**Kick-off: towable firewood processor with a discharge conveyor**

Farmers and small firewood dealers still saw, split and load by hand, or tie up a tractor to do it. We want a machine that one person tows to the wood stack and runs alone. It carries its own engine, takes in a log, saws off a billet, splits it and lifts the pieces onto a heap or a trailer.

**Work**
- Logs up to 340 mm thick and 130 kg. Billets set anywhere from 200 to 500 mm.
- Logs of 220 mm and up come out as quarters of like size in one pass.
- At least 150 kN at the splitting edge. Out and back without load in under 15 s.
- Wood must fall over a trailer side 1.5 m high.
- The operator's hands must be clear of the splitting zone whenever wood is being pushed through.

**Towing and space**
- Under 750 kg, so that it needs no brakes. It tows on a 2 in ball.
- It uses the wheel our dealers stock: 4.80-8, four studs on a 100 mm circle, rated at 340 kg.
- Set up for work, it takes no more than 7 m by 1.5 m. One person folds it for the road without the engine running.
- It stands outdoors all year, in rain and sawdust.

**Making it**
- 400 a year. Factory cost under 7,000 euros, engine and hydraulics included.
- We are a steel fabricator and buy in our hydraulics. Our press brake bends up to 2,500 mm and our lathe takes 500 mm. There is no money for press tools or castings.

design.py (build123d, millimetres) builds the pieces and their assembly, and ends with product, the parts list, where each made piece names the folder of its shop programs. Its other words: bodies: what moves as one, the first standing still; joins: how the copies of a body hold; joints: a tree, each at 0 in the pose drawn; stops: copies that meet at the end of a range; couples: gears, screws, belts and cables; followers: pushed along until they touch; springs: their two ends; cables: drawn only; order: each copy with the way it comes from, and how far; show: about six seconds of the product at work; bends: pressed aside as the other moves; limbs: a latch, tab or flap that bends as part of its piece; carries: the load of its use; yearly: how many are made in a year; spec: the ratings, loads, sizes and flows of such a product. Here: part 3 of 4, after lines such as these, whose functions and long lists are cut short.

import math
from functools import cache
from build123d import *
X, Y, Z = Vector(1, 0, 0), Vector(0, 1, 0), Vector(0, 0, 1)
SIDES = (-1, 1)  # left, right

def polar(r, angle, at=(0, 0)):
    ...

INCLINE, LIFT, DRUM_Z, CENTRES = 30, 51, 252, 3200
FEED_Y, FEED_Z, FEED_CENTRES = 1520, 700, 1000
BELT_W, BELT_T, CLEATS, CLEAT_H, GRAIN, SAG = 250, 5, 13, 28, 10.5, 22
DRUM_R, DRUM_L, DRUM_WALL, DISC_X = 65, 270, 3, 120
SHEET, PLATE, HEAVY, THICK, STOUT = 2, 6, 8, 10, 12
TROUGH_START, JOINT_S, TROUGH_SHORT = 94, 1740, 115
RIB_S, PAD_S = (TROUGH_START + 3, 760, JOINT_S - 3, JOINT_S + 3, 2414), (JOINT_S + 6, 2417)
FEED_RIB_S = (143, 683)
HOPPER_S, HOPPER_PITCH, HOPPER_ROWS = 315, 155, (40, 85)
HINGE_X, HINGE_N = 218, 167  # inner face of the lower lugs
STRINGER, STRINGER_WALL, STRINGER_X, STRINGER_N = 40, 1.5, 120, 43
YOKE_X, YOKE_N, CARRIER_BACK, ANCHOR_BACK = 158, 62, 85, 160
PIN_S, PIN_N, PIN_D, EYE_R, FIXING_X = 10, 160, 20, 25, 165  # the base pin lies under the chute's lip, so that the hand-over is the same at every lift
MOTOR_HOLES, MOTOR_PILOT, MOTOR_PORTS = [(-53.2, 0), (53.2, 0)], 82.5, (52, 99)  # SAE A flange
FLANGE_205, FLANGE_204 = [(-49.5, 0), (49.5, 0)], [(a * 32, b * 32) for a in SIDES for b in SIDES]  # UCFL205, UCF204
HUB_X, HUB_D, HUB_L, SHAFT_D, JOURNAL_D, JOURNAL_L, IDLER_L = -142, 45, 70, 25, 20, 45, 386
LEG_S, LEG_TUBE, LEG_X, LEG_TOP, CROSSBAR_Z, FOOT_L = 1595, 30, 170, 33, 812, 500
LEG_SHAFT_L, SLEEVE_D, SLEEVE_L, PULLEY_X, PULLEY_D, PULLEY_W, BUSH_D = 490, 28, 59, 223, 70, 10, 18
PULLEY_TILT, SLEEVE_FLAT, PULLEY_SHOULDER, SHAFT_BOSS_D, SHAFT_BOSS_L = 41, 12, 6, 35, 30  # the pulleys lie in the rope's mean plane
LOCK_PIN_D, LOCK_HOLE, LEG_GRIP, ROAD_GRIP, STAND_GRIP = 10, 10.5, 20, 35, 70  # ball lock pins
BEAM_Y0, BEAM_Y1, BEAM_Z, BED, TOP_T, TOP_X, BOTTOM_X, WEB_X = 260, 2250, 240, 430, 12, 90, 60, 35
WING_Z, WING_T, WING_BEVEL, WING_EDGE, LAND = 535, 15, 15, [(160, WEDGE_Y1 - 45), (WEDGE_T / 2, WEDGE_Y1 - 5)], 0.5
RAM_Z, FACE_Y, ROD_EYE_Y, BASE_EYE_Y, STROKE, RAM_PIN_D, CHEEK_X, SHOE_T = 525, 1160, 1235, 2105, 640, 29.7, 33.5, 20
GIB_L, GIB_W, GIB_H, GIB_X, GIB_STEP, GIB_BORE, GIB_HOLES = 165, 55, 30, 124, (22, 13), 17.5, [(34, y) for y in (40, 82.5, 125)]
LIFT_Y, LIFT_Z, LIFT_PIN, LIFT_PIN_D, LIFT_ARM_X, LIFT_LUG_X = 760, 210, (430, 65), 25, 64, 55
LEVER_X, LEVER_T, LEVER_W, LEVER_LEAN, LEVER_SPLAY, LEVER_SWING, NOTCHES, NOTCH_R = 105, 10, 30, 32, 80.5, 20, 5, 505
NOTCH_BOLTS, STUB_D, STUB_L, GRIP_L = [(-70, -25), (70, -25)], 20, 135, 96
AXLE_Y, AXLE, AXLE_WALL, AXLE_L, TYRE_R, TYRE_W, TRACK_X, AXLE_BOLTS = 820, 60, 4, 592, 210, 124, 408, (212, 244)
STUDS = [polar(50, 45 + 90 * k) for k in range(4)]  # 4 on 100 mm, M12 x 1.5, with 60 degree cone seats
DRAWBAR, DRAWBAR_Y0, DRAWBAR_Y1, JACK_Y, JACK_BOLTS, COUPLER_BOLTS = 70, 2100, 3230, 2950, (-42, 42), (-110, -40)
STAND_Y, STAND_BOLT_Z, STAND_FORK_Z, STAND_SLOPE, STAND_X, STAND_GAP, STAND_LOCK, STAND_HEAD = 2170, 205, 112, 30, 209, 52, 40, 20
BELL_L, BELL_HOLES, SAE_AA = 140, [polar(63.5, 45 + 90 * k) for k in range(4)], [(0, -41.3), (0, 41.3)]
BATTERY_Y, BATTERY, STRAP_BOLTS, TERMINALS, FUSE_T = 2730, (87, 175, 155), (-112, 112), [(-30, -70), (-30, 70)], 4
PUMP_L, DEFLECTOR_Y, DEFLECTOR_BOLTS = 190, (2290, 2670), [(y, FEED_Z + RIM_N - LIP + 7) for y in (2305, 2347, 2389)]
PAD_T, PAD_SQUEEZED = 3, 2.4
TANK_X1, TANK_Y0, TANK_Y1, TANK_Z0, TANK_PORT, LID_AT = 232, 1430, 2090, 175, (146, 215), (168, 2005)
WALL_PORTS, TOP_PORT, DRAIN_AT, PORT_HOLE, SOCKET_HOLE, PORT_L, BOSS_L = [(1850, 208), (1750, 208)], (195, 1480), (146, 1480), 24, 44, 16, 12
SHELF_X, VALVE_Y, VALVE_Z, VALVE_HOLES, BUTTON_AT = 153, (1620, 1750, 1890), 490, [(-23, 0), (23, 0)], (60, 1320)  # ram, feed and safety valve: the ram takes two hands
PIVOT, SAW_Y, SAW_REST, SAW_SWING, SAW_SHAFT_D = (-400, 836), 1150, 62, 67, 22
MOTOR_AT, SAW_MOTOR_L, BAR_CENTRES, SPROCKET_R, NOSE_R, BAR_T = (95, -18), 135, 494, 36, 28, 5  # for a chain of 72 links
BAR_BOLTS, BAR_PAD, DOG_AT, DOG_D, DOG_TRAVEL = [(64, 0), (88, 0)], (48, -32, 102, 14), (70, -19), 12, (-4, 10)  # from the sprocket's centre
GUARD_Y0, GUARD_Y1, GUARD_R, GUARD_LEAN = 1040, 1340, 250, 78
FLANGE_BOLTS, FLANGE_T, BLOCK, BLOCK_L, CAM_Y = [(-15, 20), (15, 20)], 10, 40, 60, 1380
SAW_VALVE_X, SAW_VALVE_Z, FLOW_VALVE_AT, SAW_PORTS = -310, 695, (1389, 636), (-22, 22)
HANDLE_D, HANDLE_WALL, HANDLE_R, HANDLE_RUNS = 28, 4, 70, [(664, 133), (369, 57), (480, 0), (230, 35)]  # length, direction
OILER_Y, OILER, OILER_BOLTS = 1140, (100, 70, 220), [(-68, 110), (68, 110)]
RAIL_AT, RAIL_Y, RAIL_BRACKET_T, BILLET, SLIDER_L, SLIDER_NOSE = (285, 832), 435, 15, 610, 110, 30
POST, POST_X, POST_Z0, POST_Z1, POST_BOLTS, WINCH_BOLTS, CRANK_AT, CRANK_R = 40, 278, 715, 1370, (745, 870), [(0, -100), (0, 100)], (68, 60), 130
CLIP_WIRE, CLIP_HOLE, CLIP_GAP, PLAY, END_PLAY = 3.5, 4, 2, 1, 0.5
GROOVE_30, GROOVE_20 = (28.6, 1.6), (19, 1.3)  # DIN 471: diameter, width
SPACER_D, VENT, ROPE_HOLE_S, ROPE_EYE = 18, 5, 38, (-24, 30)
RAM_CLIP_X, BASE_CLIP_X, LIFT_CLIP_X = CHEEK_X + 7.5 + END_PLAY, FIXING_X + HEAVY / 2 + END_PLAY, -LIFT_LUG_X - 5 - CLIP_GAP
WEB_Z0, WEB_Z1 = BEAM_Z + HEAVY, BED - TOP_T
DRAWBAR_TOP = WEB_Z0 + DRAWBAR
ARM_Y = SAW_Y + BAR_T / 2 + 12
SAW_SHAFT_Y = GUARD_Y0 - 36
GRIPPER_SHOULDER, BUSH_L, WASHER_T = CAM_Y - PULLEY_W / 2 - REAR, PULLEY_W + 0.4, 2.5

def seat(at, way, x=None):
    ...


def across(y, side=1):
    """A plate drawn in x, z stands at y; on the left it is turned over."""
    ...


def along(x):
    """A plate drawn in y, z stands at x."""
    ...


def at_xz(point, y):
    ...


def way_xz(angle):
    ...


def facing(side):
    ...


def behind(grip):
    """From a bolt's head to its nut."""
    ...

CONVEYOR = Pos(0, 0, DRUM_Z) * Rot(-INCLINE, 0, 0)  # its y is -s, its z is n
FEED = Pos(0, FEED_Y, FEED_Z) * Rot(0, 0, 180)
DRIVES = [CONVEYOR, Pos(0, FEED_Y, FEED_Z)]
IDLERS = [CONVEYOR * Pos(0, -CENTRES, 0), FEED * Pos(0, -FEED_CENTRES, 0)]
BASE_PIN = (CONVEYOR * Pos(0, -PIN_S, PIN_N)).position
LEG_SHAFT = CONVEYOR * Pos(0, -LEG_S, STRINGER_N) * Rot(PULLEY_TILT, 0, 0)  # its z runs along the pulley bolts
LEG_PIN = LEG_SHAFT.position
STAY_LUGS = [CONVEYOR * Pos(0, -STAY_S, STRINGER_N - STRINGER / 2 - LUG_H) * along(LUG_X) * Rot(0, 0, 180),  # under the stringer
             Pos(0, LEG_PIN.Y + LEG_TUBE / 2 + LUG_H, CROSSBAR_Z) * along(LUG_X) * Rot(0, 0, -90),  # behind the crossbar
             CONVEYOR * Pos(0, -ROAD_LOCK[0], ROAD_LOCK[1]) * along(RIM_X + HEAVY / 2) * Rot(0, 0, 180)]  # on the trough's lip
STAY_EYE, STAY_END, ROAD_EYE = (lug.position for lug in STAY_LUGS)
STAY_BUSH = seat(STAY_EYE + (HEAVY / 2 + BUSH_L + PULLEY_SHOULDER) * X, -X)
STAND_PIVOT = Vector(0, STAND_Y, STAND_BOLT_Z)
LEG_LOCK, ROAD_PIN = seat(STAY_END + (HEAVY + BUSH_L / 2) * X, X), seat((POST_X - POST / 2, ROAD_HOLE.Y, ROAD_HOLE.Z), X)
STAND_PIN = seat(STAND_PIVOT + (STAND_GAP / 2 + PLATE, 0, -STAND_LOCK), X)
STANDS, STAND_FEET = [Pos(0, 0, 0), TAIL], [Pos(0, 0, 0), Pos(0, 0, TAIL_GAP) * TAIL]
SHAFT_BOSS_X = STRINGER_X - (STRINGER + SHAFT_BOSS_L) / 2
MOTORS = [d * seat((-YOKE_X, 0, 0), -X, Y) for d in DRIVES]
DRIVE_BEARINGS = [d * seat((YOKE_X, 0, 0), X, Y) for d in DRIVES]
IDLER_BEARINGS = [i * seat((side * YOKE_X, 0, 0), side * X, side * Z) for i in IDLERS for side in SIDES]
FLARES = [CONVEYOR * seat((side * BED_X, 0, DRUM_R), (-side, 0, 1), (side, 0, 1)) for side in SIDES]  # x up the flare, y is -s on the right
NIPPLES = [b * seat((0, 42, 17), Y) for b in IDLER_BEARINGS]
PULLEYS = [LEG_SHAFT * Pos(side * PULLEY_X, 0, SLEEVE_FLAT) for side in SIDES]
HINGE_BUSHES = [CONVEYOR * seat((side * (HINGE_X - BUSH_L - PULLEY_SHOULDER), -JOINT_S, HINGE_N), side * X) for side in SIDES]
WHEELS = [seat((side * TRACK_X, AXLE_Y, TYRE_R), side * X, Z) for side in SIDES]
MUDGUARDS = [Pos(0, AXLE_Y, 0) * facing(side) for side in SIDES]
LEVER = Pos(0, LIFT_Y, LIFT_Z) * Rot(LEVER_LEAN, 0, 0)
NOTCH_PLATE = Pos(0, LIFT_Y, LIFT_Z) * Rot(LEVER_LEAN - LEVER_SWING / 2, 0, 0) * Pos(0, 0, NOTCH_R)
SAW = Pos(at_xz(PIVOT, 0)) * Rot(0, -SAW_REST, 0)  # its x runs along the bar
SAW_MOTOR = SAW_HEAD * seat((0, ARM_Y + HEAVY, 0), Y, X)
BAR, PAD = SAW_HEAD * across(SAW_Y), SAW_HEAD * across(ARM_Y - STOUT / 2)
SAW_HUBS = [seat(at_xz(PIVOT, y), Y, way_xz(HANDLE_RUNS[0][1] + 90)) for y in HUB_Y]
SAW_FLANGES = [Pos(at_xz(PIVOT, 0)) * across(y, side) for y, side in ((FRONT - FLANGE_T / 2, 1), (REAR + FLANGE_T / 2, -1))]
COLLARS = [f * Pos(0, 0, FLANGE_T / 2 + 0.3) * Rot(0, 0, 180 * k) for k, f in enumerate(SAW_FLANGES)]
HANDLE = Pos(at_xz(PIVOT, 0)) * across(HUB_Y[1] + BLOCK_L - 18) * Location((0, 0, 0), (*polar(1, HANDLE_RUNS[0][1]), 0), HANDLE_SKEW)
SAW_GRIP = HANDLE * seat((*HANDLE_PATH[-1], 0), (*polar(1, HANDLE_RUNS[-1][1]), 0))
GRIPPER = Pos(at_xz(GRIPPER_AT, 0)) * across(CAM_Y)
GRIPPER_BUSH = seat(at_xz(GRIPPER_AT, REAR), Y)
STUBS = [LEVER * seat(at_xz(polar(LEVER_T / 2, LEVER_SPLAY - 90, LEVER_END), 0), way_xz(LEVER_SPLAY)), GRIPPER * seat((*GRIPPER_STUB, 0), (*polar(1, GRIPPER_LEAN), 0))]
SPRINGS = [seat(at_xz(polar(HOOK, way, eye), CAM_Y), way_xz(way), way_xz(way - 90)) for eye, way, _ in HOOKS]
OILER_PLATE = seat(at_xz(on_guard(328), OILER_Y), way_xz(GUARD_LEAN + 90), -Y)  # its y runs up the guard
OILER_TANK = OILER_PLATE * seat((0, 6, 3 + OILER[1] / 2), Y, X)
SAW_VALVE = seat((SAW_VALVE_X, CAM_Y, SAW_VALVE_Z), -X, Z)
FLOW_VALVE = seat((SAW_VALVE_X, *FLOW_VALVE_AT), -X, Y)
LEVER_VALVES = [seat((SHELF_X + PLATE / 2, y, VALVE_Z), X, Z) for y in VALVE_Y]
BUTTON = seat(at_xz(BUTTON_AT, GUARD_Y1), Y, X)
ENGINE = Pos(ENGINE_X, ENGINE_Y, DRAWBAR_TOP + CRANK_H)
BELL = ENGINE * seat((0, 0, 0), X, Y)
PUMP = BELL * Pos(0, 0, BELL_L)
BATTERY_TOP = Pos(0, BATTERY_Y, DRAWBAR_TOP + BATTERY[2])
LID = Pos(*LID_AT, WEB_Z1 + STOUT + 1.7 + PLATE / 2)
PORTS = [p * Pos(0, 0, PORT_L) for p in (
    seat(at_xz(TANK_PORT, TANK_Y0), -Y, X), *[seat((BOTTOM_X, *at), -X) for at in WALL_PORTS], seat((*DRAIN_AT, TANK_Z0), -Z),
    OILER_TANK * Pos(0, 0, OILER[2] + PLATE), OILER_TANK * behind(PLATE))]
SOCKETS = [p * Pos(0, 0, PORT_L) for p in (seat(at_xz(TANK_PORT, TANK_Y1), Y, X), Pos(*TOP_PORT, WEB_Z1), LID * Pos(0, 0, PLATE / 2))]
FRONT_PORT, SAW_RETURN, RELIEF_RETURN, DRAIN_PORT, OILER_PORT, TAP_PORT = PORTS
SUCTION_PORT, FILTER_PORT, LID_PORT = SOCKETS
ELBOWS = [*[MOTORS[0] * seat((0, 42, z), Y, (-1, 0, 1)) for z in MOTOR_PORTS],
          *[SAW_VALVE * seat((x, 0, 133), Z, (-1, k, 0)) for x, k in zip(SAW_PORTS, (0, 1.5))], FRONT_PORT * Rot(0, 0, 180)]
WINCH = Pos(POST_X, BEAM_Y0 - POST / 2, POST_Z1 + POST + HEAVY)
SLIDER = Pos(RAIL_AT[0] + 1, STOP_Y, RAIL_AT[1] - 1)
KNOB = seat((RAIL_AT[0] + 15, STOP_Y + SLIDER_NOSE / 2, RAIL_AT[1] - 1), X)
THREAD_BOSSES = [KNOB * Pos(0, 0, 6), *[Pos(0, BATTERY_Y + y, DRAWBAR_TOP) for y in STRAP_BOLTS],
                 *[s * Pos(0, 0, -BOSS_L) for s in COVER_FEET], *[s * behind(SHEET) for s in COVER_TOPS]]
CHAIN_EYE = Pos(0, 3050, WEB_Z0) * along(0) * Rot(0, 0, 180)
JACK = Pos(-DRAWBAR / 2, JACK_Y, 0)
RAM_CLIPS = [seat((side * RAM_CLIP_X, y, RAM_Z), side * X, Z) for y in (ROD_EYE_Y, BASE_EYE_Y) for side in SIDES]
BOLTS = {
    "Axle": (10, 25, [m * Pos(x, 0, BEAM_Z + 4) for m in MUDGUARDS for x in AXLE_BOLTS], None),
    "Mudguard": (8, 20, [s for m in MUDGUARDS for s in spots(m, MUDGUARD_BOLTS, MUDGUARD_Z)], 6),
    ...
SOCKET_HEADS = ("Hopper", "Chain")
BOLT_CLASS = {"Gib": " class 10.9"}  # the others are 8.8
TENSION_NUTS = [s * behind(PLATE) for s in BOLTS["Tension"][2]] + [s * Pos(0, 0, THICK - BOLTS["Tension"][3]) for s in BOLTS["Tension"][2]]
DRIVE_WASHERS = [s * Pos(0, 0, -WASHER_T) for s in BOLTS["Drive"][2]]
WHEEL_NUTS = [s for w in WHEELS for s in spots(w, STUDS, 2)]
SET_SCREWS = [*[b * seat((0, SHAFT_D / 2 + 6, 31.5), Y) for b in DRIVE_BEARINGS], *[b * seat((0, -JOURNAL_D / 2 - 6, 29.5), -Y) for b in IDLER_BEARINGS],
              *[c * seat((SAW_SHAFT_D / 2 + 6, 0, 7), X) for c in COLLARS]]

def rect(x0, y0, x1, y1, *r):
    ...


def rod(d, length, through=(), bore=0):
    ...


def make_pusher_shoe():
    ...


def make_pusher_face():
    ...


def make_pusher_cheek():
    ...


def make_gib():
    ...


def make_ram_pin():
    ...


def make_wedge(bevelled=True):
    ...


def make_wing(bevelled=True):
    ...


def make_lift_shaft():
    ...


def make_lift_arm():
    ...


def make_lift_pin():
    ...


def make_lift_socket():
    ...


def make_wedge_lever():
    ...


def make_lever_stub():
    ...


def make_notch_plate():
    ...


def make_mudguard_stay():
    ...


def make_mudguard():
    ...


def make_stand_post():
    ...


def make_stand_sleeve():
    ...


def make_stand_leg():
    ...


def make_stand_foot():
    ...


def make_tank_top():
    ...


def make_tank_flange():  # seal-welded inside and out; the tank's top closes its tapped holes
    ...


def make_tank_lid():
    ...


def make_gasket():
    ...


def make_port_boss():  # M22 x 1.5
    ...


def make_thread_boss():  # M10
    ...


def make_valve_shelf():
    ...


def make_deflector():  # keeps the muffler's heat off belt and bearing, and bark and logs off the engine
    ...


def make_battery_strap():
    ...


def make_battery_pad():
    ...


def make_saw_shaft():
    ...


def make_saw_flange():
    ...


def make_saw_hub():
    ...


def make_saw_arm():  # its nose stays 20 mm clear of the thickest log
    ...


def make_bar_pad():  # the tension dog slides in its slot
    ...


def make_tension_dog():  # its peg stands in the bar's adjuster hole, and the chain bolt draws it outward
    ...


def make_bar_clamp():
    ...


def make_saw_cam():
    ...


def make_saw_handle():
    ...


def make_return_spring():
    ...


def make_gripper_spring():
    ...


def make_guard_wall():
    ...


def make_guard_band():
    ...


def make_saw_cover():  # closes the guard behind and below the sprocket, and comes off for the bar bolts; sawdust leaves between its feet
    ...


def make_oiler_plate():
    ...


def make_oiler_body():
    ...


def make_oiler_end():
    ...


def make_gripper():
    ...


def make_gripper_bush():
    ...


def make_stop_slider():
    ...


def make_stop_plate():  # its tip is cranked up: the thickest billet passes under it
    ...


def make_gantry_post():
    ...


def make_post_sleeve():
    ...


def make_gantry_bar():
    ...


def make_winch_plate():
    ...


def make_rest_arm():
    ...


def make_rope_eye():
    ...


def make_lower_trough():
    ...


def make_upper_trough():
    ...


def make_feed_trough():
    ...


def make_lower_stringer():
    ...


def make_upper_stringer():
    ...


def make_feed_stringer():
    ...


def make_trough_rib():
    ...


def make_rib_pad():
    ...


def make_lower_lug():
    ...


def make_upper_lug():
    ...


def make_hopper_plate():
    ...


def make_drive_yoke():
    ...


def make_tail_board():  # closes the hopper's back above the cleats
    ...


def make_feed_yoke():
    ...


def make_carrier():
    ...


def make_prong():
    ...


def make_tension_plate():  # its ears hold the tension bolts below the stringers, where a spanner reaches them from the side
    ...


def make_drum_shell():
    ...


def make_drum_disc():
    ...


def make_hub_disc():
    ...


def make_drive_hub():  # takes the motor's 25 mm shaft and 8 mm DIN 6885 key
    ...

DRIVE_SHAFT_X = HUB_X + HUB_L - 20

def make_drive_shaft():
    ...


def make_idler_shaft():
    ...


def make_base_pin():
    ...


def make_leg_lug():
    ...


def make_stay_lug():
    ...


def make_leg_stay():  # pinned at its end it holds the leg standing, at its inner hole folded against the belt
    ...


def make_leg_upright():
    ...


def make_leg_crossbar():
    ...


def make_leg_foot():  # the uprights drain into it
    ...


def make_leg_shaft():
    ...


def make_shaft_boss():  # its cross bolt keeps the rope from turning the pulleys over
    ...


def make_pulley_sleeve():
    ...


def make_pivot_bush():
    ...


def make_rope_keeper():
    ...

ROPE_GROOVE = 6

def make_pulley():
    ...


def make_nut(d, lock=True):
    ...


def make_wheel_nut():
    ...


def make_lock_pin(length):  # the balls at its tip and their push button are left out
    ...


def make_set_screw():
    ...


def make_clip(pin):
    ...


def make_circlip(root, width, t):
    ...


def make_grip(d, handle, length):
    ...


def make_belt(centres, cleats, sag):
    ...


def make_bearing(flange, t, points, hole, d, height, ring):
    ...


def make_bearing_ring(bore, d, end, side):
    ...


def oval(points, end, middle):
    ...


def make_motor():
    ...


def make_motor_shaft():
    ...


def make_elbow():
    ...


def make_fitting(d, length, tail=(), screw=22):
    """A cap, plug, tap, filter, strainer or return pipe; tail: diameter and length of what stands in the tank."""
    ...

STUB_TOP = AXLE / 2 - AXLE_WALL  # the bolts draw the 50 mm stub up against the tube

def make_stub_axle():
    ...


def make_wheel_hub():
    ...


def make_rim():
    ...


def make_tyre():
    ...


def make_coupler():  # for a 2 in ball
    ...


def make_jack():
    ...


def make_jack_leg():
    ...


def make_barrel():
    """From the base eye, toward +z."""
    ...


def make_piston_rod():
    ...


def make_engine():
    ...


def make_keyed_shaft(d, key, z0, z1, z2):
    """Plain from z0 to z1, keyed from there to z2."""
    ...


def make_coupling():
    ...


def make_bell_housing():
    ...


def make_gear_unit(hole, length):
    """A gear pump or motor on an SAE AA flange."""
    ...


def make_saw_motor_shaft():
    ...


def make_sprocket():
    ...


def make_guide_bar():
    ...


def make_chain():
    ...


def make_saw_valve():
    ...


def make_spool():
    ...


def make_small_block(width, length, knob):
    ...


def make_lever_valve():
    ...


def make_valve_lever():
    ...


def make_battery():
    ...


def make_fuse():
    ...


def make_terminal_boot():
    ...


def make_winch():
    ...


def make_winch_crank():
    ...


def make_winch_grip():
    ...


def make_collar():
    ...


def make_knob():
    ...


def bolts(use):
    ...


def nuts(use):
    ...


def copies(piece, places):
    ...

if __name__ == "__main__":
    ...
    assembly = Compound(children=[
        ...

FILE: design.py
        Pos(0, 0, WEB_Z1 - PLATE / 2) * make_tank_top(),  # Tank top
        along(SHELF_X) * make_valve_shelf(),  # Valve shelf
        Pos(*LID_AT, WEB_Z1 + STOUT / 2) * make_tank_flange(),  # Tank flange

        *copies(make_port_boss(), [p * Pos(0, 0, -PORT_L) for p in PORTS]),  # Port boss
        *copies(rod(55, PORT_L, bore=42), [p * Pos(0, 0, -PORT_L) for p in SOCKETS]),  # Tank socket
        *copies(make_thread_boss(), THREAD_BOSSES),  # Thread boss
        Pos(*LID_AT, WEB_Z1 + STOUT + 1) * make_gasket(),  # Gasket
        LID * make_tank_lid(),  # Tank lid
        OILER_PORT * make_fitting(45, 35),  # Filler cap
        LID_PORT * make_fitting(60, 35, (6, 200), 42),  # Tank cap
        SUCTION_PORT * make_fitting(38, 35, (38, 170), 42),  # Strainer
        FILTER_PORT * make_fitting(76, 170, (28, 200), 42),  # Return filter
        *copies(make_fitting(22, 35, (19, 110)), [SAW_RETURN, RELIEF_RETURN]),  # Return pipe
        DRAIN_PORT * make_fitting(20, 13),  # Drain plug
        *copies(make_stub_axle(), WHEELS),  # Stub axle
        *copies(make_wheel_hub(), WHEELS),  # Wheel hub
        *copies(make_rim(), WHEELS),  # Rim
        *copies(make_tyre(), WHEELS),  # Tyre
        *copies(make_wheel_nut(), WHEEL_NUTS),  # Wheel nut
        *copies(make_mudguard_stay(), MUDGUARDS),  # Mudguard stay
        *copies(make_mudguard(), MUDGUARDS),  # Mudguard
        *copies(make_stand_post(), [t * seat(STAND_PIVOT + STAND_HEAD * Z, -Z, X) for t in STANDS]),  # Stand post
        *copies(make_stand_sleeve(), [t * seat(STAND_PIVOT - STAND_GAP / 2 * X, X) for t in STANDS]),  # Stand sleeve
        *copies(make_lock_pin(STAND_GRIP), [t * STAND_PIN for t in STANDS]),  # Stand pin
        *copies(make_stand_leg(), [f * Pos(0, STAND_Y, 0) * facing(side) * seat((25, 0, STAND_FORK_Z), way_xz(-STAND_SLOPE), way_xz(-STAND_SLOPE - 90)) for f in STAND_FEET for side in SIDES]),  # Stand leg
        *copies(make_stand_foot(), [f * Pos(side * STAND_X, STAND_Y, PLATE / 2) for f in STAND_FEET for side in SIDES]),  # Stand foot
        Pos(0, DRAWBAR_Y1, DRAWBAR_TOP - DRAWBAR / 2) * make_coupler(),  # Coupler
        JACK * make_jack(),  # Jack
        JACK * make_jack_leg(),  # Jack leg
        ENGINE * make_engine(),  # Engine
        BELL * make_keyed_shaft(25.4, 6.35, -30, 25, 88),  # Crankshaft
        BELL * make_coupling(),  # Coupling
        BELL * make_bell_housing(),  # Bell housing
        PUMP * make_gear_unit(9, PUMP_L),  # Pump
        PUMP * make_keyed_shaft(12.7, 3.2, 20, -10, -38),  # Pump shaft
        Pos(0, BATTERY_Y, DRAWBAR_TOP) * make_battery(),  # Battery
        Pos(0, BATTERY_Y, DRAWBAR_TOP) * make_battery_strap(),  # Battery strap
        BATTERY_TOP * Pos(0, 0, PAD_SQUEEZED - PAD_T / 2) * make_battery_pad(),  # Battery pad
        BATTERY_TOP * Pos(*TERMINALS[1], 8) * make_fuse(),  # Fuse
        BATTERY_TOP * Pos(*TERMINALS[1], 8) * make_terminal_boot(),  # Terminal boot
        make_deflector(),  # Deflector
        BUTTON * make_small_block(66, 55, 40),  # Stop button
        LEVER_VALVES[0] * make_lever_valve(),  # Ram valve
        LEVER_VALVES[0] * make_valve_lever(),  # Ram lever
        LEVER_VALVES[1] * make_lever_valve(),  # Lever valve
        LEVER_VALVES[1] * make_valve_lever(),  # Valve lever
        LEVER_VALVES[2] * make_lever_valve(),  # Safety valve
        LEVER_VALVES[2] * make_valve_lever(),  # Safety lever
        SAW_VALVE * make_saw_valve(),  # Saw valve
        Pos(PIVOT[0], CAM_Y, SAW_VALVE_Z) * make_spool(),  # Spool
        FLOW_VALVE * make_small_block(36, 92, 24),  # Flow valve
        *copies(make_elbow(), ELBOWS),  # Elbow
        seat((0, BASE_EYE_Y, RAM_Z), -Y, X) * make_barrel(),  # Cylinder
        seat((0, BASE_EYE_Y, RAM_Z), -Y, X) * make_piston_rod(),  # Piston rod
        *copies(make_ram_pin(), [seat((0, y, RAM_Z), X) for y in (ROD_EYE_Y, BASE_EYE_Y)]),  # Ram pin
        *copies(make_circlip(GROOVE_30[0], 3.5, 1.5), RAM_CLIPS),  # Ram circlip
        Pos(0, FACE_Y, BED + SHOE_T / 2) * make_pusher_shoe(),  # Pusher shoe
        across(FACE_Y + 10) * make_pusher_face(),  # Pusher face
        *copies(make_pusher_cheek(), [along(side * CHEEK_X) for side in SIDES]),  # Pusher cheek
        *copies(make_gib(), [Pos(0, FACE_Y + GIB_L / 2, BED) * facing(side) * Pos(GIB_X - GIB_W, -GIB_L / 2, 0) for side in SIDES]),  # Gib
        along(0) * make_wedge(),  # Wedge
        *copies(make_wing(), [Pos(0, 0, WING_Z) * Rot(0, 90 - 90 * side, 0) for side in SIDES]),  # Wing
        seat((LIFT_CLIP_X - 10, LIFT_Y, LIFT_Z), X, Z) * make_lift_shaft(),  # Lift shaft
        seat((LIFT_CLIP_X, LIFT_Y, LIFT_Z), X, Z) * make_clip(PIN_D),  # Clip
        along(LIFT_ARM_X) * make_lift_arm(),  # Lift arm
        seat((LIFT_ARM_X + PLATE / 2, *LIFT_PIN), -X) * make_lift_pin(),  # Lift pin
        seat((LIFT_ARM_X + (PLATE + LEG_TUBE) / 2, LIFT_PIN[0] - 35, LIFT_PIN[1] - 14), Y, X) * make_lift_socket(),  # Lift socket
        LEVER * make_wedge_lever(),  # Wedge lever
        *copies(make_lever_stub(), STUBS),  # Lever stub
        *copies(make_grip(28, STUB_D, GRIP_L), [s * Pos(0, 0, STUB_L) for s in STUBS]),  # Lever grip
        NOTCH_PLATE * make_notch_plate(),  # Notch plate
        *copies(make_guard_wall(), [across(GUARD_Y0 + SHEET / 2), across(GUARD_Y1 - SHEET / 2)]),  # Guard wall
        make_guard_band(),  # Guard band
        make_saw_cover(),  # Saw cover
        OILER_PLATE * Pos(0, 0, 1.5) * make_oiler_plate(),  # Oiler plate
        OILER_TANK * make_oiler_body(),  # Oiler body
        *copies(make_oiler_end(), [OILER_TANK * Pos(0, 0, z) for z in (-PLATE / 2, OILER[2] + PLATE / 2)]),  # Oiler end
        TAP_PORT * make_fitting(16, 40),  # Oil tap
        *copies(make_saw_flange(), SAW_FLANGES),  # Saw flange
        *copies(rod(25.06, FLANGE_T, bore=SAW_SHAFT_D), [f * Pos(0, 0, -FLANGE_T / 2) for f in SAW_FLANGES]),  # Saw bush
        *copies(make_collar(), COLLARS),  # Collar
        seat(at_xz(PIVOT, SAW_SHAFT_Y), Y, SAW_HUBS[0].x_axis.direction) * make_saw_shaft(),  # Saw shaft
        *copies(make_saw_hub(), SAW_HUBS),  # Saw hub
        SAW * across(ARM_Y + HEAVY / 2) * make_saw_arm(),  # Saw arm
        PAD * make_bar_pad(),  # Bar pad
        PAD * Pos(*DOG_AT) * make_tension_dog(),  # Tension dog
        BAR * Pos(0, 0, BAR_T / 2 + 2.5) * make_bar_clamp(),  # Bar clamp
        SAW_MOTOR * make_gear_unit(8, SAW_MOTOR_L),  # Saw motor
        SAW_MOTOR * make_saw_motor_shaft(),  # Saw motor shaft
        BAR * make_sprocket(),  # Sprocket
        BAR * Pos(0, 0, 3) * rod(18, 1.6, bore=6.4),  # Sprocket washer
        BAR * make_guide_bar(),  # Guide bar
        BAR * Pos(BAR_CENTRES, 0, -0.75) * rod(2 * NOSE_R, 1.5, bore=12.1),  # Nose wheel
        BAR * make_chain(),  # Chain
        Pos(at_xz(PIVOT, 0)) * across(CAM_Y) * make_saw_cam(),  # Saw cam
        HANDLE * make_saw_handle(),  # Saw handle
        SAW_GRIP * make_grip(36, HANDLE_D, 170),  # Saw grip
        SPRINGS[0] * make_return_spring(),  # Return spring
        SPRINGS[1] * make_gripper_spring(),  # Gripper spring
        GRIPPER * make_gripper(),  # Gripper
        GRIPPER_BUSH * make_gripper_bush(),  # Gripper bush
        *copies(rod(30, WASHER_T, bore=10.5), [p * Pos(0, 0, PULLEY_SHOULDER + BUSH_L) for p in PULLEYS] + [GRIPPER_BUSH * Pos(0, 0, GRIPPER_SHOULDER + BUSH_L)]),  # Washer
        SLIDER * seat((0, SLIDER_NOSE - SLIDER_L, 0), Y, X) * make_stop_slider(),  # Stop slider
        SLIDER * across(-STOUT / 2) * make_stop_plate(),  # Stop plate
        KNOB * make_knob(),  # Clamp knob
        *copies(make_gantry_post(), [seat((side * POST_X, BEAM_Y0 - POST / 2, POST_Z0), Z, Y) for side in SIDES]),  # Gantry post
        *copies(make_post_sleeve(), [s * behind(STOUT) for s in BOLTS["Post"][2]]),  # Post sleeve
        seat((-POST_X - POST / 2, BEAM_Y0 - POST / 2, POST_Z1 + POST / 2), X, Y) * make_gantry_bar(),  # Gantry bar
        *copies(make_rest_arm(), [along(side * (POST_X - (POST + STOUT) / 2)) for side in SIDES]),  # Rest arm
        WINCH * Pos(0, 0, -HEAVY / 2) * make_winch_plate(),  # Winch plate
        *copies(make_rope_eye(), [Pos(0, BEAM_Y0 - POST / 2, POST_Z1 + POST) * along(-POST_X), CHAIN_EYE]),  # Rope eye
        ROAD_PIN * make_lock_pin(ROAD_GRIP),  # Road pin
        WINCH * make_winch(),  # Winch
        WINCH * Pos(0, *CRANK_AT) * make_winch_crank(),  # Winch crank
        WINCH * Pos(0, *CRANK_AT) * seat((104, 0, CRANK_R), X) * make_winch_grip(),  # Winch grip

        CONVEYOR * Pos(0, -TROUGH_START, 0) * make_lower_trough(),  # Lower trough
        CONVEYOR * Pos(0, -JOINT_S, 0) * make_upper_trough(),  # Upper trough
        FEED * Pos(0, -TROUGH_START, 0) * make_feed_trough(),  # Feed trough

        *copies(make_lower_stringer(), [CONVEYOR * seat((side * STRINGER_X, -TROUGH_START, STRINGER_N), -Y, X) for side in SIDES]),  # Lower stringer
        *copies(make_upper_stringer(), [CONVEYOR * seat((side * STRINGER_X, -JOINT_S, STRINGER_N), -Y, X) for side in SIDES]),  # Upper stringer
        *copies(make_feed_stringer(), [FEED * seat((side * STRINGER_X, -TROUGH_START, STRINGER_N), -Y, X) for side in SIDES]),  # Feed stringer
        *copies(make_trough_rib(), [frame * across(-s, side) for frame, row in ((CONVEYOR, RIB_S), (FEED, FEED_RIB_S)) for s in row for side in SIDES]),  # Trough rib
        *copies(make_rib_pad(), [f * Pos(62, -side * s, -SHEET - 1.5) * facing(-side) for s in PAD_S for side, f in zip(SIDES, FLARES)]),  # Rib pad
        *copies(make_lower_lug(), [CONVEYOR * Pos(0, -JOINT_S, HINGE_N) * along(side * (HINGE_X + PLATE / 2)) for side in SIDES]),  # Lower lug
        *copies(make_upper_lug(), [CONVEYOR * Pos(0, -JOINT_S, HINGE_N) * facing(-1) * along(-side * (HINGE_X - PLAY - PLATE / 2)) for side in SIDES]),  # Upper lug
        *copies(make_hopper_plate(), [f * Pos(0, -side * HOPPER_S, 0) for side, f in zip(SIDES, FLARES)]),  # Hopper plate
        CONVEYOR * make_drive_yoke(),  # Drive yoke
        CONVEYOR * across(-PIN_S) * make_tail_board(),  # Tail board
        FEED * make_feed_yoke(),  # Feed yoke
        *copies(make_carrier(), IDLERS),  # Carrier
        *copies(make_prong(), [i * seat((side * STRINGER_X, CARRIER_BACK, STRINGER_N), Y, X) for i in IDLERS for side in SIDES]),  # Prong
        *copies(make_tension_plate(), [i * across(ANCHOR_BACK) for i in IDLERS]),  # Tension plate
        *copies(make_drum_shell(), [d * along(-DRUM_L / 2) for d in DRIVES + IDLERS]),  # Drum shell
        *copies(make_drum_disc(), [d * along(DISC_X) for d in DRIVES + IDLERS] + [i * along(-DISC_X) for i in IDLERS]),  # Drum disc
        *copies(make_hub_disc(), [d * along(-DISC_X) for d in DRIVES]),  # Hub disc
        *copies(make_drive_hub(), [d * along(HUB_X) for d in DRIVES]),  # Drive hub
        *copies(make_drive_shaft(), [d * along(DRIVE_SHAFT_X) for d in DRIVES]),  # Drive shaft
        *copies(make_idler_shaft(), [i * along(-IDLER_L / 2) for i in IDLERS]),  # Idler shaft
        *copies(make_motor(), MOTORS),  # Belt motor
        *copies(make_motor_shaft(), MOTORS),  # Motor shaft
        *copies(make_bearing(oval(FLANGE_205, 15.5, 34), 13, FLANGE_205, 16, 66, 27, 34), DRIVE_BEARINGS),  # Drive bearing
        *copies(rod(24, WASHER_T, bore=13), DRIVE_WASHERS),  # Drive washer
        *copies(make_bearing_ring(SHAFT_D, 34, 35.5, 1), DRIVE_BEARINGS),  # Drive ring
        *copies(make_bearing(rect(-43, -43, 43, 43, 11), 11, FLANGE_204, 12, 60, 25.5, 30), IDLER_BEARINGS),  # Idler bearing
        *copies(make_bearing_ring(JOURNAL_D, 30, 33.5, -1), IDLER_BEARINGS),  # Idler ring
        *copies(make_grip(11, 8, 14), NIPPLES),  # Nipple cap
        *copies(make_set_screw(), SET_SCREWS),  # Set screw
        CONVEYOR * make_belt(CENTRES, CLEATS, SAG),  # Discharge belt
        FEED * make_belt(FEED_CENTRES, 0, 2),  # Feed belt
        seat(BASE_PIN, X) * make_base_pin(),  # Base pin
        *copies(make_circlip(GROOVE_20[0], 2.6, 1.2), [seat(BASE_PIN + side * BASE_CLIP_X * X, side * X, Z) for side in SIDES]),  # Base circlip
        *copies(make_leg_lug(), [CONVEYOR * Pos(0, -LEG_S, STRINGER_N) * along(side * (STRINGER_X + (STRINGER + HEAVY) / 2)) for side in SIDES]),  # Leg lug
        *copies(make_leg_upright(), [Pos(side * LEG_X, LEG_PIN.Y, LEG_TUBE) for side in SIDES]),  # Leg upright
        seat((LEG_TUBE / 2 - LEG_X, LEG_PIN.Y, CROSSBAR_Z), X, Y) * make_leg_crossbar(),  # Leg crossbar
        seat((-FOOT_L / 2, LEG_PIN.Y, LEG_TUBE / 2), X, Z) * make_leg_foot(),  # Leg foot
        *copies(make_stay_lug(), STAY_LUGS),  # Stay lug
        seat(STAY_EYE + (HEAVY + BUSH_L) / 2 * X, X, STAY_END - STAY_EYE) * make_leg_stay(),  # Leg stay
        LEG_LOCK * make_lock_pin(LEG_GRIP),  # Leg pin
        LEG_SHAFT * seat((-LEG_SHAFT_L / 2, 0, 0), X, Z) * make_leg_shaft(),  # Leg shaft
        LEG_SHAFT * seat((SHAFT_BOSS_X - SHAFT_BOSS_L / 2, 0, 0), X, Z) * make_shaft_boss(),  # Shaft boss
        *copies(make_pulley_sleeve(), [LEG_SHAFT * seat((side * LEG_SHAFT_L / 2, 0, 0), -side * X, Z) for side in SIDES]),  # Pulley sleeve
        *copies(make_pivot_bush(), [*PULLEYS, *HINGE_BUSHES, STAY_BUSH]),  # Pivot bush
        *copies(make_pulley(), [p * Pos(0, 0, PULLEY_SHOULDER) for p in PULLEYS]),  # Pulley
        *copies(make_rope_keeper(), [p * Pos(0, 0, PULLEY_SHOULDER + BUSH_L + WASHER_T) * Rot(0, 0, 45 * side - 90) for side, p in zip(SIDES, PULLEYS)]),  # Rope keeper
        *copies(make_nut(12, False), TENSION_NUTS),  # Adjusting nut
        *bolts("Axle"),  # Axle bolt
        *bolts("Mudguard"),  # Mudguard bolt
        *nuts("Mudguard"),  # Mudguard nut
        *bolts("Coupler"),  # Coupler bolt
        *nuts("Coupler"),  # Coupler nut
        *bolts("Jack"),  # Jack bolt
        *nuts("Jack"),  # Jack nut
        *bolts("Stand"),  # Stand bolt
        *nuts("Stand"),  # Stand nut
        *bolts("Gib"),  # Gib bolt
        *bolts("Table"),  # Table bolt
        *nuts("Table"),  # Table nut
        *bolts("Notch"),  # Notch bolt
        *nuts("Notch"),  # Notch nut
        *bolts("Engine"),  # Engine bolt
        *nuts("Engine"),  # Engine nut
        *bolts("Bell"),  # Bell bolt
        *bolts("Pump"),  # Pump bolt
        *bolts("Strap"),  # Strap bolt
        *bolts("Terminal"),  # Terminal bolt
        *bolts("Lid"),  # Lid bolt
        *bolts("Valve"),  # Valve bolt
        *bolts("Button"),  # Button bolt
        *bolts("Cover"),  # Cover bolt
        *bolts("Deflector"),  # Deflector bolt
        *nuts("Deflector"),  # Deflector nut
        *bolts("Guard"),  # Guard bolt
        *nuts("Guard"),  # Guard nut
        *bolts("Bracket"),  # Bracket bolt
        *nuts("Bracket"),  # Bracket nut
        *bolts("Oiler"),  # Oiler bolt
        *nuts("Oiler"),  # Oiler nut
        *bolts("Flange"),  # Flange bolt
        *bolts("Hub"),  # Hub bolt
        *nuts("Hub"),  # Hub nut
        *bolts("Saw motor"),  # Saw motor bolt
        *bolts("Bar"),  # Bar bolt
        *bolts("Chain"),  # Chain bolt
        *bolts("Sprocket"),  # Sprocket bolt
        *bolts("Gripper"),  # Gripper bolt
        *nuts("Gripper"),  # Gripper nut
        *bolts("Rail"),  # Rail bolt
        *nuts("Rail"),  # Rail nut
        *bolts("Post"),  # Post bolt
        *bolts("Winch"),  # Winch bolt
        *nuts("Winch"),  # Winch nut
        *bolts("Motor"),  # Motor bolt
        *nuts("Motor"),  # Motor nut
        *bolts("Drive"),  # Drive bolt
        *nuts("Drive"),  # Drive nut
        *bolts("Idler"),  # Idler bolt
        *nuts("Idler"),  # Idler nut
        *bolts("Tension"),  # Tension bolt
        *nuts("Tension"),  # Tension nut
        *bolts("Joint"),  # Joint bolt
        *nuts("Joint"),  # Joint nut
        *bolts("Hinge"),  # Hinge bolt
        *nuts("Hinge"),  # Hinge nut
        *bolts("Prop"),  # Prop bolt
        *nuts("Prop"),  # Prop nut
        *bolts("Stay"),  # Stay bolt
        *nuts("Stay"),  # Stay nut
        *bolts("Pulley"),  # Pulley bolt
        *nuts("Pulley"),  # Pulley nut
        *bolts("Shaft"),  # Shaft bolt
        *bolts("Hopper"),  # Hopper bolt
        *nuts("Hopper"),  # Hopper nut
    ])


# ---- The product
def named(piece, *numbers):
    return [f"{piece}-{k}" for k in numbers or (1,)]


def each(*pieces):
    """Copies by name: a piece alone is its first copy."""
    return [name for piece in pieces for name in ([piece if piece[-1].isdigit() else piece + "-1"] if isinstance(piece, str) else piece)]


def pair(piece):
    return named(piece, 1, 2)


def fixings(use, *numbers):
    _, _, seats, grip = BOLTS[use]
    return [name for kind in ("bolt", "nut")[:2 if grip else 1] for name in named(f"{use} {kind}", *(numbers or range(1, len(seats) + 1)))]


def put(way, travel, *pieces):
    return [{"put": [name], "from": way, "travel": travel} for name in each(*pieces)]


def put_unit(way, travel, *pieces):
    return [{"put": each(*pieces), "from": way, "travel": travel}]


def put_pair(piece, travel, way=X, first=1):
    return [step for k, side in enumerate(SIDES) for step in put(side * way, travel, f"{piece}-{first + k}")]


def put_on(piece, places, travel, numbers=None):
    return [step for k in numbers or range(1, len(places) + 1) for step in put(places[k - 1].z_axis.direction, travel, f"{piece}-{k}")]


def fasten(use, *numbers):
    d, length, seats, grip = BOLTS[use]
    return put_on(f"{use} bolt", seats, length + 2, numbers) + (put_on(f"{use} nut", [s * behind(0) for s in seats], length - grip + 2, numbers) if grip else [])


def fasten_inside(use, up, *numbers):
    """The nuts go in sideways between cheek and drum, and the bolts are turned into them."""
    d, length, seats, _ = BOLTS[use]
    heights = {k: seats[k - 1].position.dot(up) for k in numbers}
    return [step for k in numbers for step in put(up if heights[k] > min(heights.values()) + 1 else -up, 120, f"{use} nut-{k}")] + put_on(f"{use} bolt", seats, length + 2, numbers)


def steer(names, *path):
    return [{"put": [name], "path": path} for name in each(names)]


def group(name, steps, way, travel):
    return [{"group": name, "steps": steps}, {"put": ["@" + name], "from": way, "travel": travel}]


def first(piece):
    return [{"put": each(piece)}]


def laced(piece):
    return [{"put": each(piece), "in_place": "wound"}]


def join(how, piece, *others):
    return [[*each(piece), other, how] for other in each(*others)]


def weld(piece, *others):  # MIG
    return join("weld", piece, *others)


def made(finish, material, *pieces):
    return {piece: {"folder": piece.lower().replace(" ", "_"), "material": material, "finish": finish} for piece in pieces}


def bought(name, finish, material="steel", **more):
    return {"bought": name, "finish": finish, "material": material, **more}


def thread(d, start, way, length, male=False, pitch=None):
    return {"male": male, "d": d, "pitch": pitch or {6: 1, 8: 1.25, 10: 1.5, 22: 1.5, 42: 2}[d], "from": Vector(start), "to": Vector(start) + way * length}


def hinge(name, on, at, axis, **more):
    return {"name": name, "type": "hinge", "on": on, "moves": name, "at": at.position if isinstance(at, Location) else at, "axis": axis, **more}


def slide(name, axis, travel, back=0, **more):
    return {"name": name, "type": "slide", "on": "frame", "moves": name, "axis": axis, "range": [-back, travel], **more}


def lock_pin(name, on, place, length):
    return slide(name, place.z_axis.direction, length + 5, on=on, at=place.position, comes_out=True)


def hose(d, *points, finish="black rubber"):
    return {"d": d, "finish": finish, "through": [[body, Vector(at), Vector(way).normalized()] for body, at, way in points]}


def port(body, place, at, way):
    """A point and a direction on a placed piece."""
    end = place * seat(at, way)
    return body, end.position, end.z_axis.direction


def drive_drum(k):
    return each(f"Drive shaft-{k}", f"Drive hub-{k}", f"Hub disc-{k}", f"Drum disc-{k}", f"Drum shell-{k}")


def idler_drum(k):
    return each(f"Idler shaft-{k}", f"Drum disc-{k + 2}", f"Drum disc-{k + 4}", f"Drum shell-{k + 2}")


def drum_welds(k):
    shaft, hub, hub_disc, disc_a, shell = drive_drum(k)
    axle, right, left, idler = idler_drum(k)
    return weld(hub, shaft, hub_disc) + weld(shaft, disc_a) + weld(shell, hub_disc, disc_a) + weld(axle, left, right) + weld(idler, left, right)


def fit_drums(k, up, out):
    """Drums, bearings, motor and carrier of conveyor k; out runs toward its idler."""
    shaft, hub, hub_disc, disc_a, shell = drive_drum(k)
    axle, right, left, idler = idler_drum(k)
    two, eight = (2 * k - 1, 2 * k), range(8 * k - 7, 8 * k + 1)
    steps = group(f"drive drum {k}", first(shaft) + put(-X, 30, hub) + put(-X, 40, hub_disc) + put(X, 90, disc_a) + put(X, 350, shell), -up, 160)
    steps += put_unit(X, 50, f"Drive bearing-{k}", f"Drive ring-{k}") + put_on("Drive washer", DRIVE_WASHERS, 30, two) + fasten_inside("Drive", up, *two) + put_on("Set screw", SET_SCREWS, 10, [k])
    steps += put_unit(-X, 70, f"Belt motor-{k}", f"Motor shaft-{k}") + fasten_inside("Motor", up, *two)
    carrier = first(f"Carrier-{k}") + put(-out, 50, named("Prong", *two)) + put_on("Tension bolt", BOLTS["Tension"][2], 145, two) + put(-out, 140, named("Adjusting nut", *two))
    steps += group(f"carrier {k}", carrier + put(-out, 85, named("Adjusting nut", *[j + 4 for j in two])), out, 200) + put(-out, 60, named("Tension nut", *two))
    steps += group(f"idler drum {k}", first(axle) + put(X, 90, right) + put(-X, 90, left) + put(X, 350, idler), out, 140)
    for j in two:
        steps += put_unit(IDLER_BEARINGS[j - 1].z_axis.direction, 45, f"Idler bearing-{j}", f"Idler ring-{j}")
    return steps + fasten_inside("Idler", up, *eight) + put_on("Set screw", SET_SCREWS, 10, [j + 2 for j in two]) + put_on("Nipple cap", NIPPLES, 15, two)


GREY, DARK, ORANGE, ZINC, BLACK = "#4a4858 paint", "#55555c paint", "#ee5a0c paint", "zinc steel", "#1c1c20 paint"
S235, S355 = "mild steel S235", "structural steel S355"
UP, OUT = CONVEYOR.z_axis.direction, -CONVEYOR.y_axis.direction
VALVE_THREADS = [thread(8, (*at, 0), Z, 18) for at in VALVE_HOLES]
M22, M42 = ([thread(d, (0, 0, 0), -Z, 14, True)] for d in (22, 42))
LEVERS = {"ram lever": each("Ram valve", "Ram lever"), "feed lever": each("Lever valve", "Valve lever"), "safety lever": each("Safety valve", "Safety lever")}
RAM_VALVE, FEED_VALVE, SAFETY_VALVE = LEVER_VALVES
WEDGE_RISE = polar(math.dist(LIFT_PIN, (LIFT_Y, LIFT_Z)), math.degrees(math.atan2(LIFT_PIN[1] - LIFT_Z, LIFT_PIN[0] - LIFT_Y)) - LEVER_SWING)[1] + LIFT_Z - LIFT_PIN[1]
SAW_PARTS = each("Saw hub-1", "Saw arm", "Bar pad", "Saw motor", "Guide bar", "Bar clamp", "Chain", "Tension dog", fixings("Saw motor"), fixings("Bar"), fixings("Chain"))
ROPE_Z, ROPE_R = PULLEY_SHOULDER + PULLEY_W / 2, PULLEY_D / 2 - ROPE_GROOVE + 2.5
ROPE_END = Vector(-POST_X, BEAM_Y0 - POST / 2 + ROPE_EYE[0], POST_Z1 + POST + ROPE_EYE[1])
ELBOW_END, FITTING_END = (58, 0, 50), (0, 0, 35)

product = {
    "name": "Towable firewood processor with discharge conveyor",
    "yearly": 400,
    "pieces": {
        **made(GREY, S355, "Bottom flange", "Top flange", "Web", "Wedge seat", "Anchor lug", "Pusher shoe", "Pusher face", "Pusher cheek", "Peg", "Saw hub", "Saw handle",
               "Cradle", "Saw bracket", "Rail bracket", "Guard bracket", "Feed prop", "Stop plate", "Gantry post", "Rest arm", "Left trough side", "Right trough side", "Left log guide", "Right log guide"),
        **made(GREY, S235, "Tail plate", "Fixing plate", "Side rib", "Chute", "Table", "Guide gusset", "Spring post", "Lift lug", "Stop rail", "Valve plate",
               "Axle", "Drawbar", "Drawbar sleeve", "Engine platform", "Stand socket", "Tank shell", "Tank wall", "Tank end", "Suction end", "Tank top", "Tank flange", "Port boss", "Thread boss",
               "Valve shelf", "Tank lid", "Stand post", "Stand leg", "Stand foot", "Battery strap", "Oiler plate", "Oiler body", "Oiler end", "Saw flange", "Saw arm",
               "Bar pad", "Saw cam", "Stop slider", "Post sleeve", "Gantry bar", "Winch plate", "Rope eye", "Leg upright", "Leg crossbar", "Leg foot", "Leg stay", "Stay lug", "Saw cover"),
        **made(DARK, S235, "Lower trough", "Upper trough", "Feed trough", "Lower stringer", "Upper stringer", "Feed stringer", "Trough rib", "Rib pad", "Lower lug", "Upper lug",
               "Hopper plate", "Drive yoke", "Feed yoke", "Carrier", "Prong", "Tension plate", "Leg lug", "Shaft boss", "Tail board"),
        **made(ORANGE, S355, "Mudguard", "Mudguard stay"),
        **made(ORANGE, S235, "Guard wall", "Guard band", "Deflector"),
        **made(ZINC, S235, "Lift arm", "Lift pin", "Lift socket", "Lever stub", "Notch plate", "Bar clamp", "Drum shell", "Drum disc", "Hub disc", "Pulley sleeve", "Pulley", "Rope keeper", "Stand sleeve"),
        **made(ZINC, S355, "Lift shaft", "Gripper", "Drive hub", "Drive shaft", "Idler shaft"),
        **made(ZINC, "steel C45", "Gib", "Base pin", "Tension dog"),
        **made(ZINC, "alloy steel 42CrMo4", "Ram pin", "Saw shaft", "Leg shaft", "Wedge lever"),
        **made(GREY, "wear steel 450 HB", "Wedge", "Wing"),
        **made("bronze", "phosphor bronze", "Pivot bush", "Gripper bush"),
        **made("black rubber", "rubber NBR", "Gasket", "Battery pad"),
        **made(ZINC, "spring steel", "Return spring", "Gripper spring"),
        "Engine": bought("petrol engine 14 hp 429 cm3, electric start", BLACK, "aluminium", grams=31000, threads=[thread(8, (0, *at), -X, 20) for at in BELL_HOLES]),
        "Crankshaft": bought("petrol engine 14 hp 429 cm3, electric start", "steel"),
        "Coupling": bought("jaw coupling L099, bores 25.4 and 12.7, keyed", "steel"),
        "Bell housing": bought("pump bell housing, engine PCD 127 to SAE AA", "aluminium", "aluminium", threads=[thread(8, (*at, BELL_L), -Z, 14) for at in SAE_AA]),
        "Pump": bought("two-stage gear pump, 45 L/min to 45 bar and 20 L/min to 250 bar, with a rear section of 8 L/min, SAE AA", "aluminium", "aluminium", grams=4500),
        "Pump shaft": bought("two-stage gear pump, 45 L/min to 45 bar and 20 L/min to 250 bar, with a rear section of 8 L/min, SAE AA", "steel"),
        "Saw motor": bought("hydraulic gear motor 5 cm3, 4000 rpm, with outrigger bearing and anti-cavitation check, SAE AA", BLACK, "aluminium", grams=2600, threads=[thread(8, (*at, 0), Z, 12) for at in SAE_AA]),
        "Saw motor shaft": bought("hydraulic gear motor 5 cm3, 4000 rpm, with outrigger bearing and anti-cavitation check, SAE AA", "steel", threads=[thread(6, (0, 0, SAW_Y - ARM_Y - HEAVY - 2.5), Z, 18)]),

        "Belt motor": bought("hydraulic orbital motor 200 cm3, SAE A, 25 mm keyed shaft", "#22242e paint", "cast iron", grams=6500, threads=[thread(22, (0, 42, z), -Y, 16) for z in MOTOR_PORTS]),
        "Motor shaft": bought("hydraulic orbital motor 200 cm3, SAE A, 25 mm keyed shaft", "steel"),
        "Cylinder": bought("hydraulic cylinder 101.6 x 640, 250 bar", BLACK, grams=22000),

        "Piston rod": bought("hydraulic cylinder 101.6 x 640, 250 bar", "chrome"),
        "Lever valve": bought("4/3 lever valve, spring centred, power beyond, with relief at 100 bar", BLACK, "cast iron", threads=VALVE_THREADS),
        "Valve lever": bought("4/3 lever valve, spring centred, power beyond, with relief at 100 bar", "black plastic"),
        "Ram valve": bought("4/3 log splitter valve 80 L/min, open centre, sprung forward, return detent with pressure kick-out", BLACK, "cast iron", threads=VALVE_THREADS),
        "Ram lever": bought("4/3 log splitter valve 80 L/min, open centre, sprung forward, return detent with pressure kick-out", "black plastic"),
        "Safety valve": bought("3-way hold-to-run lever valve 80 L/min, 250 bar, outlet to tank when let go", BLACK, "cast iron", threads=VALVE_THREADS),
        "Safety lever": bought("3-way hold-to-run lever valve 80 L/min, 250 bar, outlet to tank when let go", "black plastic"),
        "Saw valve": bought("3/2 cam valve, spring return, with a 20 L/min limiter on its work port and main relief at 219 bar", BLACK, "cast iron", threads=VALVE_THREADS + [thread(22, (x, 0, 133), -Z, 16) for x in SAW_PORTS]),
        "Spool": bought("3/2 cam valve, spring return, with a 20 L/min limiter on its work port and main relief at 219 bar", "chrome"),
        "Flow valve": bought("3-way flow control valve, set by its knob from 0 to 8 L/min, with relief at 70 bar", ZINC, threads=VALVE_THREADS),
        "Elbow": bought("swivel-nut hose elbow on a straight adapter, M22 x 1.5", ZINC, threads=M22),
        "Filler cap": bought("breather cap M22 x 1.5", "black plastic", "PA6", threads=M22),
        "Tank socket": bought("weld-on socket M42 x 2", GREY, threads=[thread(42, (0, 0, PORT_L), -Z, PORT_L)]),
        "Tank cap": bought("breather cap M42 x 2 with dipstick", "black plastic", "PA6", threads=M42),
        "Strainer": bought("suction fitting M42 x 2 with strainer, for 32 mm hose", ZINC, grams=400, threads=M42),
        "Return filter": bought("spin-on return filter 25 um, 80 L/min, with bypass and dip pipe, M42 x 2", BLACK, grams=1100, threads=M42),
        "Drain plug": bought("magnetic drain plug M22 x 1.5 with seal", ZINC, threads=M22),
        "Return pipe": bought("return fitting M22 x 1.5 with dip pipe", ZINC, threads=M22),
        "Oil tap": bought("drip tap M22 x 1.5", "brass", "brass", threads=M22),
        "Battery": bought("battery 12 V 18 Ah, 270 A cold cranking", "black plastic", "PP", grams=5600, threads=[thread(6, (*at, BATTERY[2] + 8), -Z, 12) for at in TERMINALS]),
        "Fuse": bought("bolt-on battery fuse 150 A 32 V", "black plastic", "copper", grams=15),
        "Terminal boot": bought("battery terminal boot", "red plastic", "rubber"),
        "Stop button": bought("emergency stop in a box, latching", "#e8c010 plastic", "ABS", grams=200, threads=VALVE_THREADS),
        "Stub axle": bought("trailer stub axle with taper roller hub, 4 x 100", BLACK, threads=[thread(10, (STUB_TOP, 0, x - TRACK_X), -X, 24) for x in AXLE_BOLTS]),
        "Wheel hub": bought("trailer stub axle with taper roller hub, 4 x 100", ZINC, "cast iron", threads=[thread(12, (*at, -2), Z, 24, True, 1.5) for at in STUDS]),
        "Rim": bought("trailer wheel 4.80-8 6PR, load range C 340 kg, 4 x 100", "silver paint"),
        "Tyre": bought("trailer wheel 4.80-8 6PR, load range C 340 kg, 4 x 100", "black rubber", "rubber", grams=3000),
        "Coupler": bought("ball coupler 2 in, for 70 mm tube", ZINC, grams=1800),
        "Jack": bought("trailer screw jack with wheel", ZINC, grams=2800),
        "Jack leg": bought("trailer screw jack with wheel", ZINC, grams=2500),
        "Winch": bought("hand winch 544 kg with load brake", ZINC, grams=3000),
        "Winch crank": bought("hand winch 544 kg with load brake", ZINC),
        "Winch grip": bought("hand winch 544 kg with load brake", "black plastic", "PP"),
        "Drive bearing": bought("flange bearing UCFL205", "#7fa39c paint", "cast iron"),
        "Drive ring": bought("flange bearing UCFL205", "steel", threads=[thread(6, (0, 17, 31.5), -Y, 4.5)]),
        "Idler bearing": bought("flange bearing UCF204", "#7f9494 paint", "cast iron"),
        "Idler ring": bought("flange bearing UCF204", "steel", threads=[thread(6, (0, -15, 29.5), Y, 5)]),
        "Discharge belt": bought("cleated rough-top conveyor belt, PVC on polyester fabric, 250 x 6800, laced", "#f04e05 plastic", "fabric", grams=8000),
        "Feed belt": bought("rough-top conveyor belt, PVC on polyester fabric, 250 x 2420, laced", "#f04e05 plastic", "fabric", grams=2500),
        "Guide bar": bought("chain saw bar 457 mm with nose sprocket", "steel"),
        "Nose wheel": bought("chain saw bar 457 mm with nose sprocket", "steel"),
        "Chain": bought("saw chain 0.325 in, 1.5 mm gauge, 72 links", "blackened steel"),
        "Sprocket": bought("saw chain sprocket 0.325 in, 14 teeth, keyed", "steel"),
        "Sprocket washer": bought("DIN 9021 large washer M6", ZINC),
        "Saw bush": bought("wrapped plain bush 22 x 25 x 10", "bronze", "bronze"),
        "Collar": bought("DIN 705 shaft collar 22", "blackened steel", threads=[thread(6, (18, 0, 7), -X, 7)]),
        "Lever grip": bought("push-on grip 20 x 96", "black rubber", "rubber"),
        "Saw grip": bought("push-on grip 28 x 170", "#ee5a0c plastic", "rubber"),
        "Clamp knob": bought("knurled clamp knob M10 x 30", "black plastic", threads=[thread(10, (0, 0, 0), Z, 30, True)]),
        "Ram circlip": bought("DIN 471 circlip 30 x 1.5", "blackened steel", "spring steel", flexible=True),
        "Base circlip": bought("DIN 471 circlip 20 x 1.2", "blackened steel", "spring steel", flexible=True),
        "Clip": bought("R-clip 3.5 for a 20 mm pin", ZINC, "spring steel", flexible=True),
        "Washer": bought("DIN 9021 large washer M10", ZINC),
        "Drive washer": {"bought": "ISO7089 M12"},
        "Set screw": {"bought": "ISO4026 M6x6"},
        "Wheel nut": bought("wheel nut M12 x 1.5, 60 degree cone, class 10", ZINC, threads=[thread(12, (0, 0, -3), Z, 18, pitch=1.5)]),
        "Nipple cap": bought("grease nipple cap", "green plastic", "rubber"),
        **{pin: bought(f"ball lock pin {LOCK_PIN_D} x {length}", ZINC) for pin, length in (("Stand pin", STAND_GRIP), ("Leg pin", LEG_GRIP), ("Road pin", ROAD_GRIP))},
        "Adjusting nut": {"bought": "ISO4032 M12"},
        **{f"{use} bolt": {"bought": f"ISO{4762 if use in SOCKET_HEADS else 4017} M{d}x{length}" + BOLT_CLASS.get(use, ""), "finish": ZINC} for use, (d, length, _, _) in BOLTS.items()},
        **{f"{use} nut": {"bought": f"ISO10511 M{d}", "finish": ZINC} for use, (d, _, _, grip) in BOLTS.items() if grip},
    },
    "bodies": {
        "frame": each("Bottom flange"),
        "conveyor": each("Lower trough", "Upper trough", pair("Lower stringer"), pair("Upper stringer"), named("Trough rib", *range(1, 11)), named("Rib pad", 1, 2, 3, 4),
                         pair("Lower lug"), pair("Upper lug"), pair("Hopper plate"), pair("Leg lug"), "Drive yoke", "Carrier", pair("Prong"), "Tension plate", "Belt motor", pair("Elbow"),
                         "Drive bearing", pair("Idler bearing"), "Discharge belt", named("Adjusting nut", 1, 2, 5, 6), fixings("Motor", 1, 2), fixings("Drive", 1, 2),
                         fixings("Idler", *range(1, 9)), fixings("Tension", 1, 2), fixings("Joint"), fixings("Hinge"), fixings("Hopper"), pair("Drive washer"),
                         "Shaft boss", "Leg shaft", pair("Pulley sleeve"), named("Pivot bush", 1, 2, 3, 4, 5), pair("Washer"), pair("Rope keeper"), fixings("Pulley"), fixings("Shaft"),
                         "Tail board", named("Stay lug", 1, 3), fixings("Stay"), pair("Nipple cap")),
        **{f"{name} drive": drive_drum(k) + each(f"Motor shaft-{k}", f"Drive ring-{k}", f"Set screw-{k}") for k, name in ((1, "discharge"), (2, "feed"))},
        **{f"{name} idler": idler_drum(k) + named("Idler ring", 2 * k - 1, 2 * k) + named("Set screw", 2 * k + 1, 2 * k + 2) for k, name in ((1, "discharge"), (2, "feed"))},
        "leg": each(pair("Leg upright"), "Leg crossbar", "Leg foot", "Stay lug-2"),
        "stay": each("Leg stay"),
        "stand": each("Stand post", pair("Stand leg"), pair("Stand foot")),
        "tail stand": each("Stand post-2", named("Stand leg", 3, 4), named("Stand foot", 3, 4)),
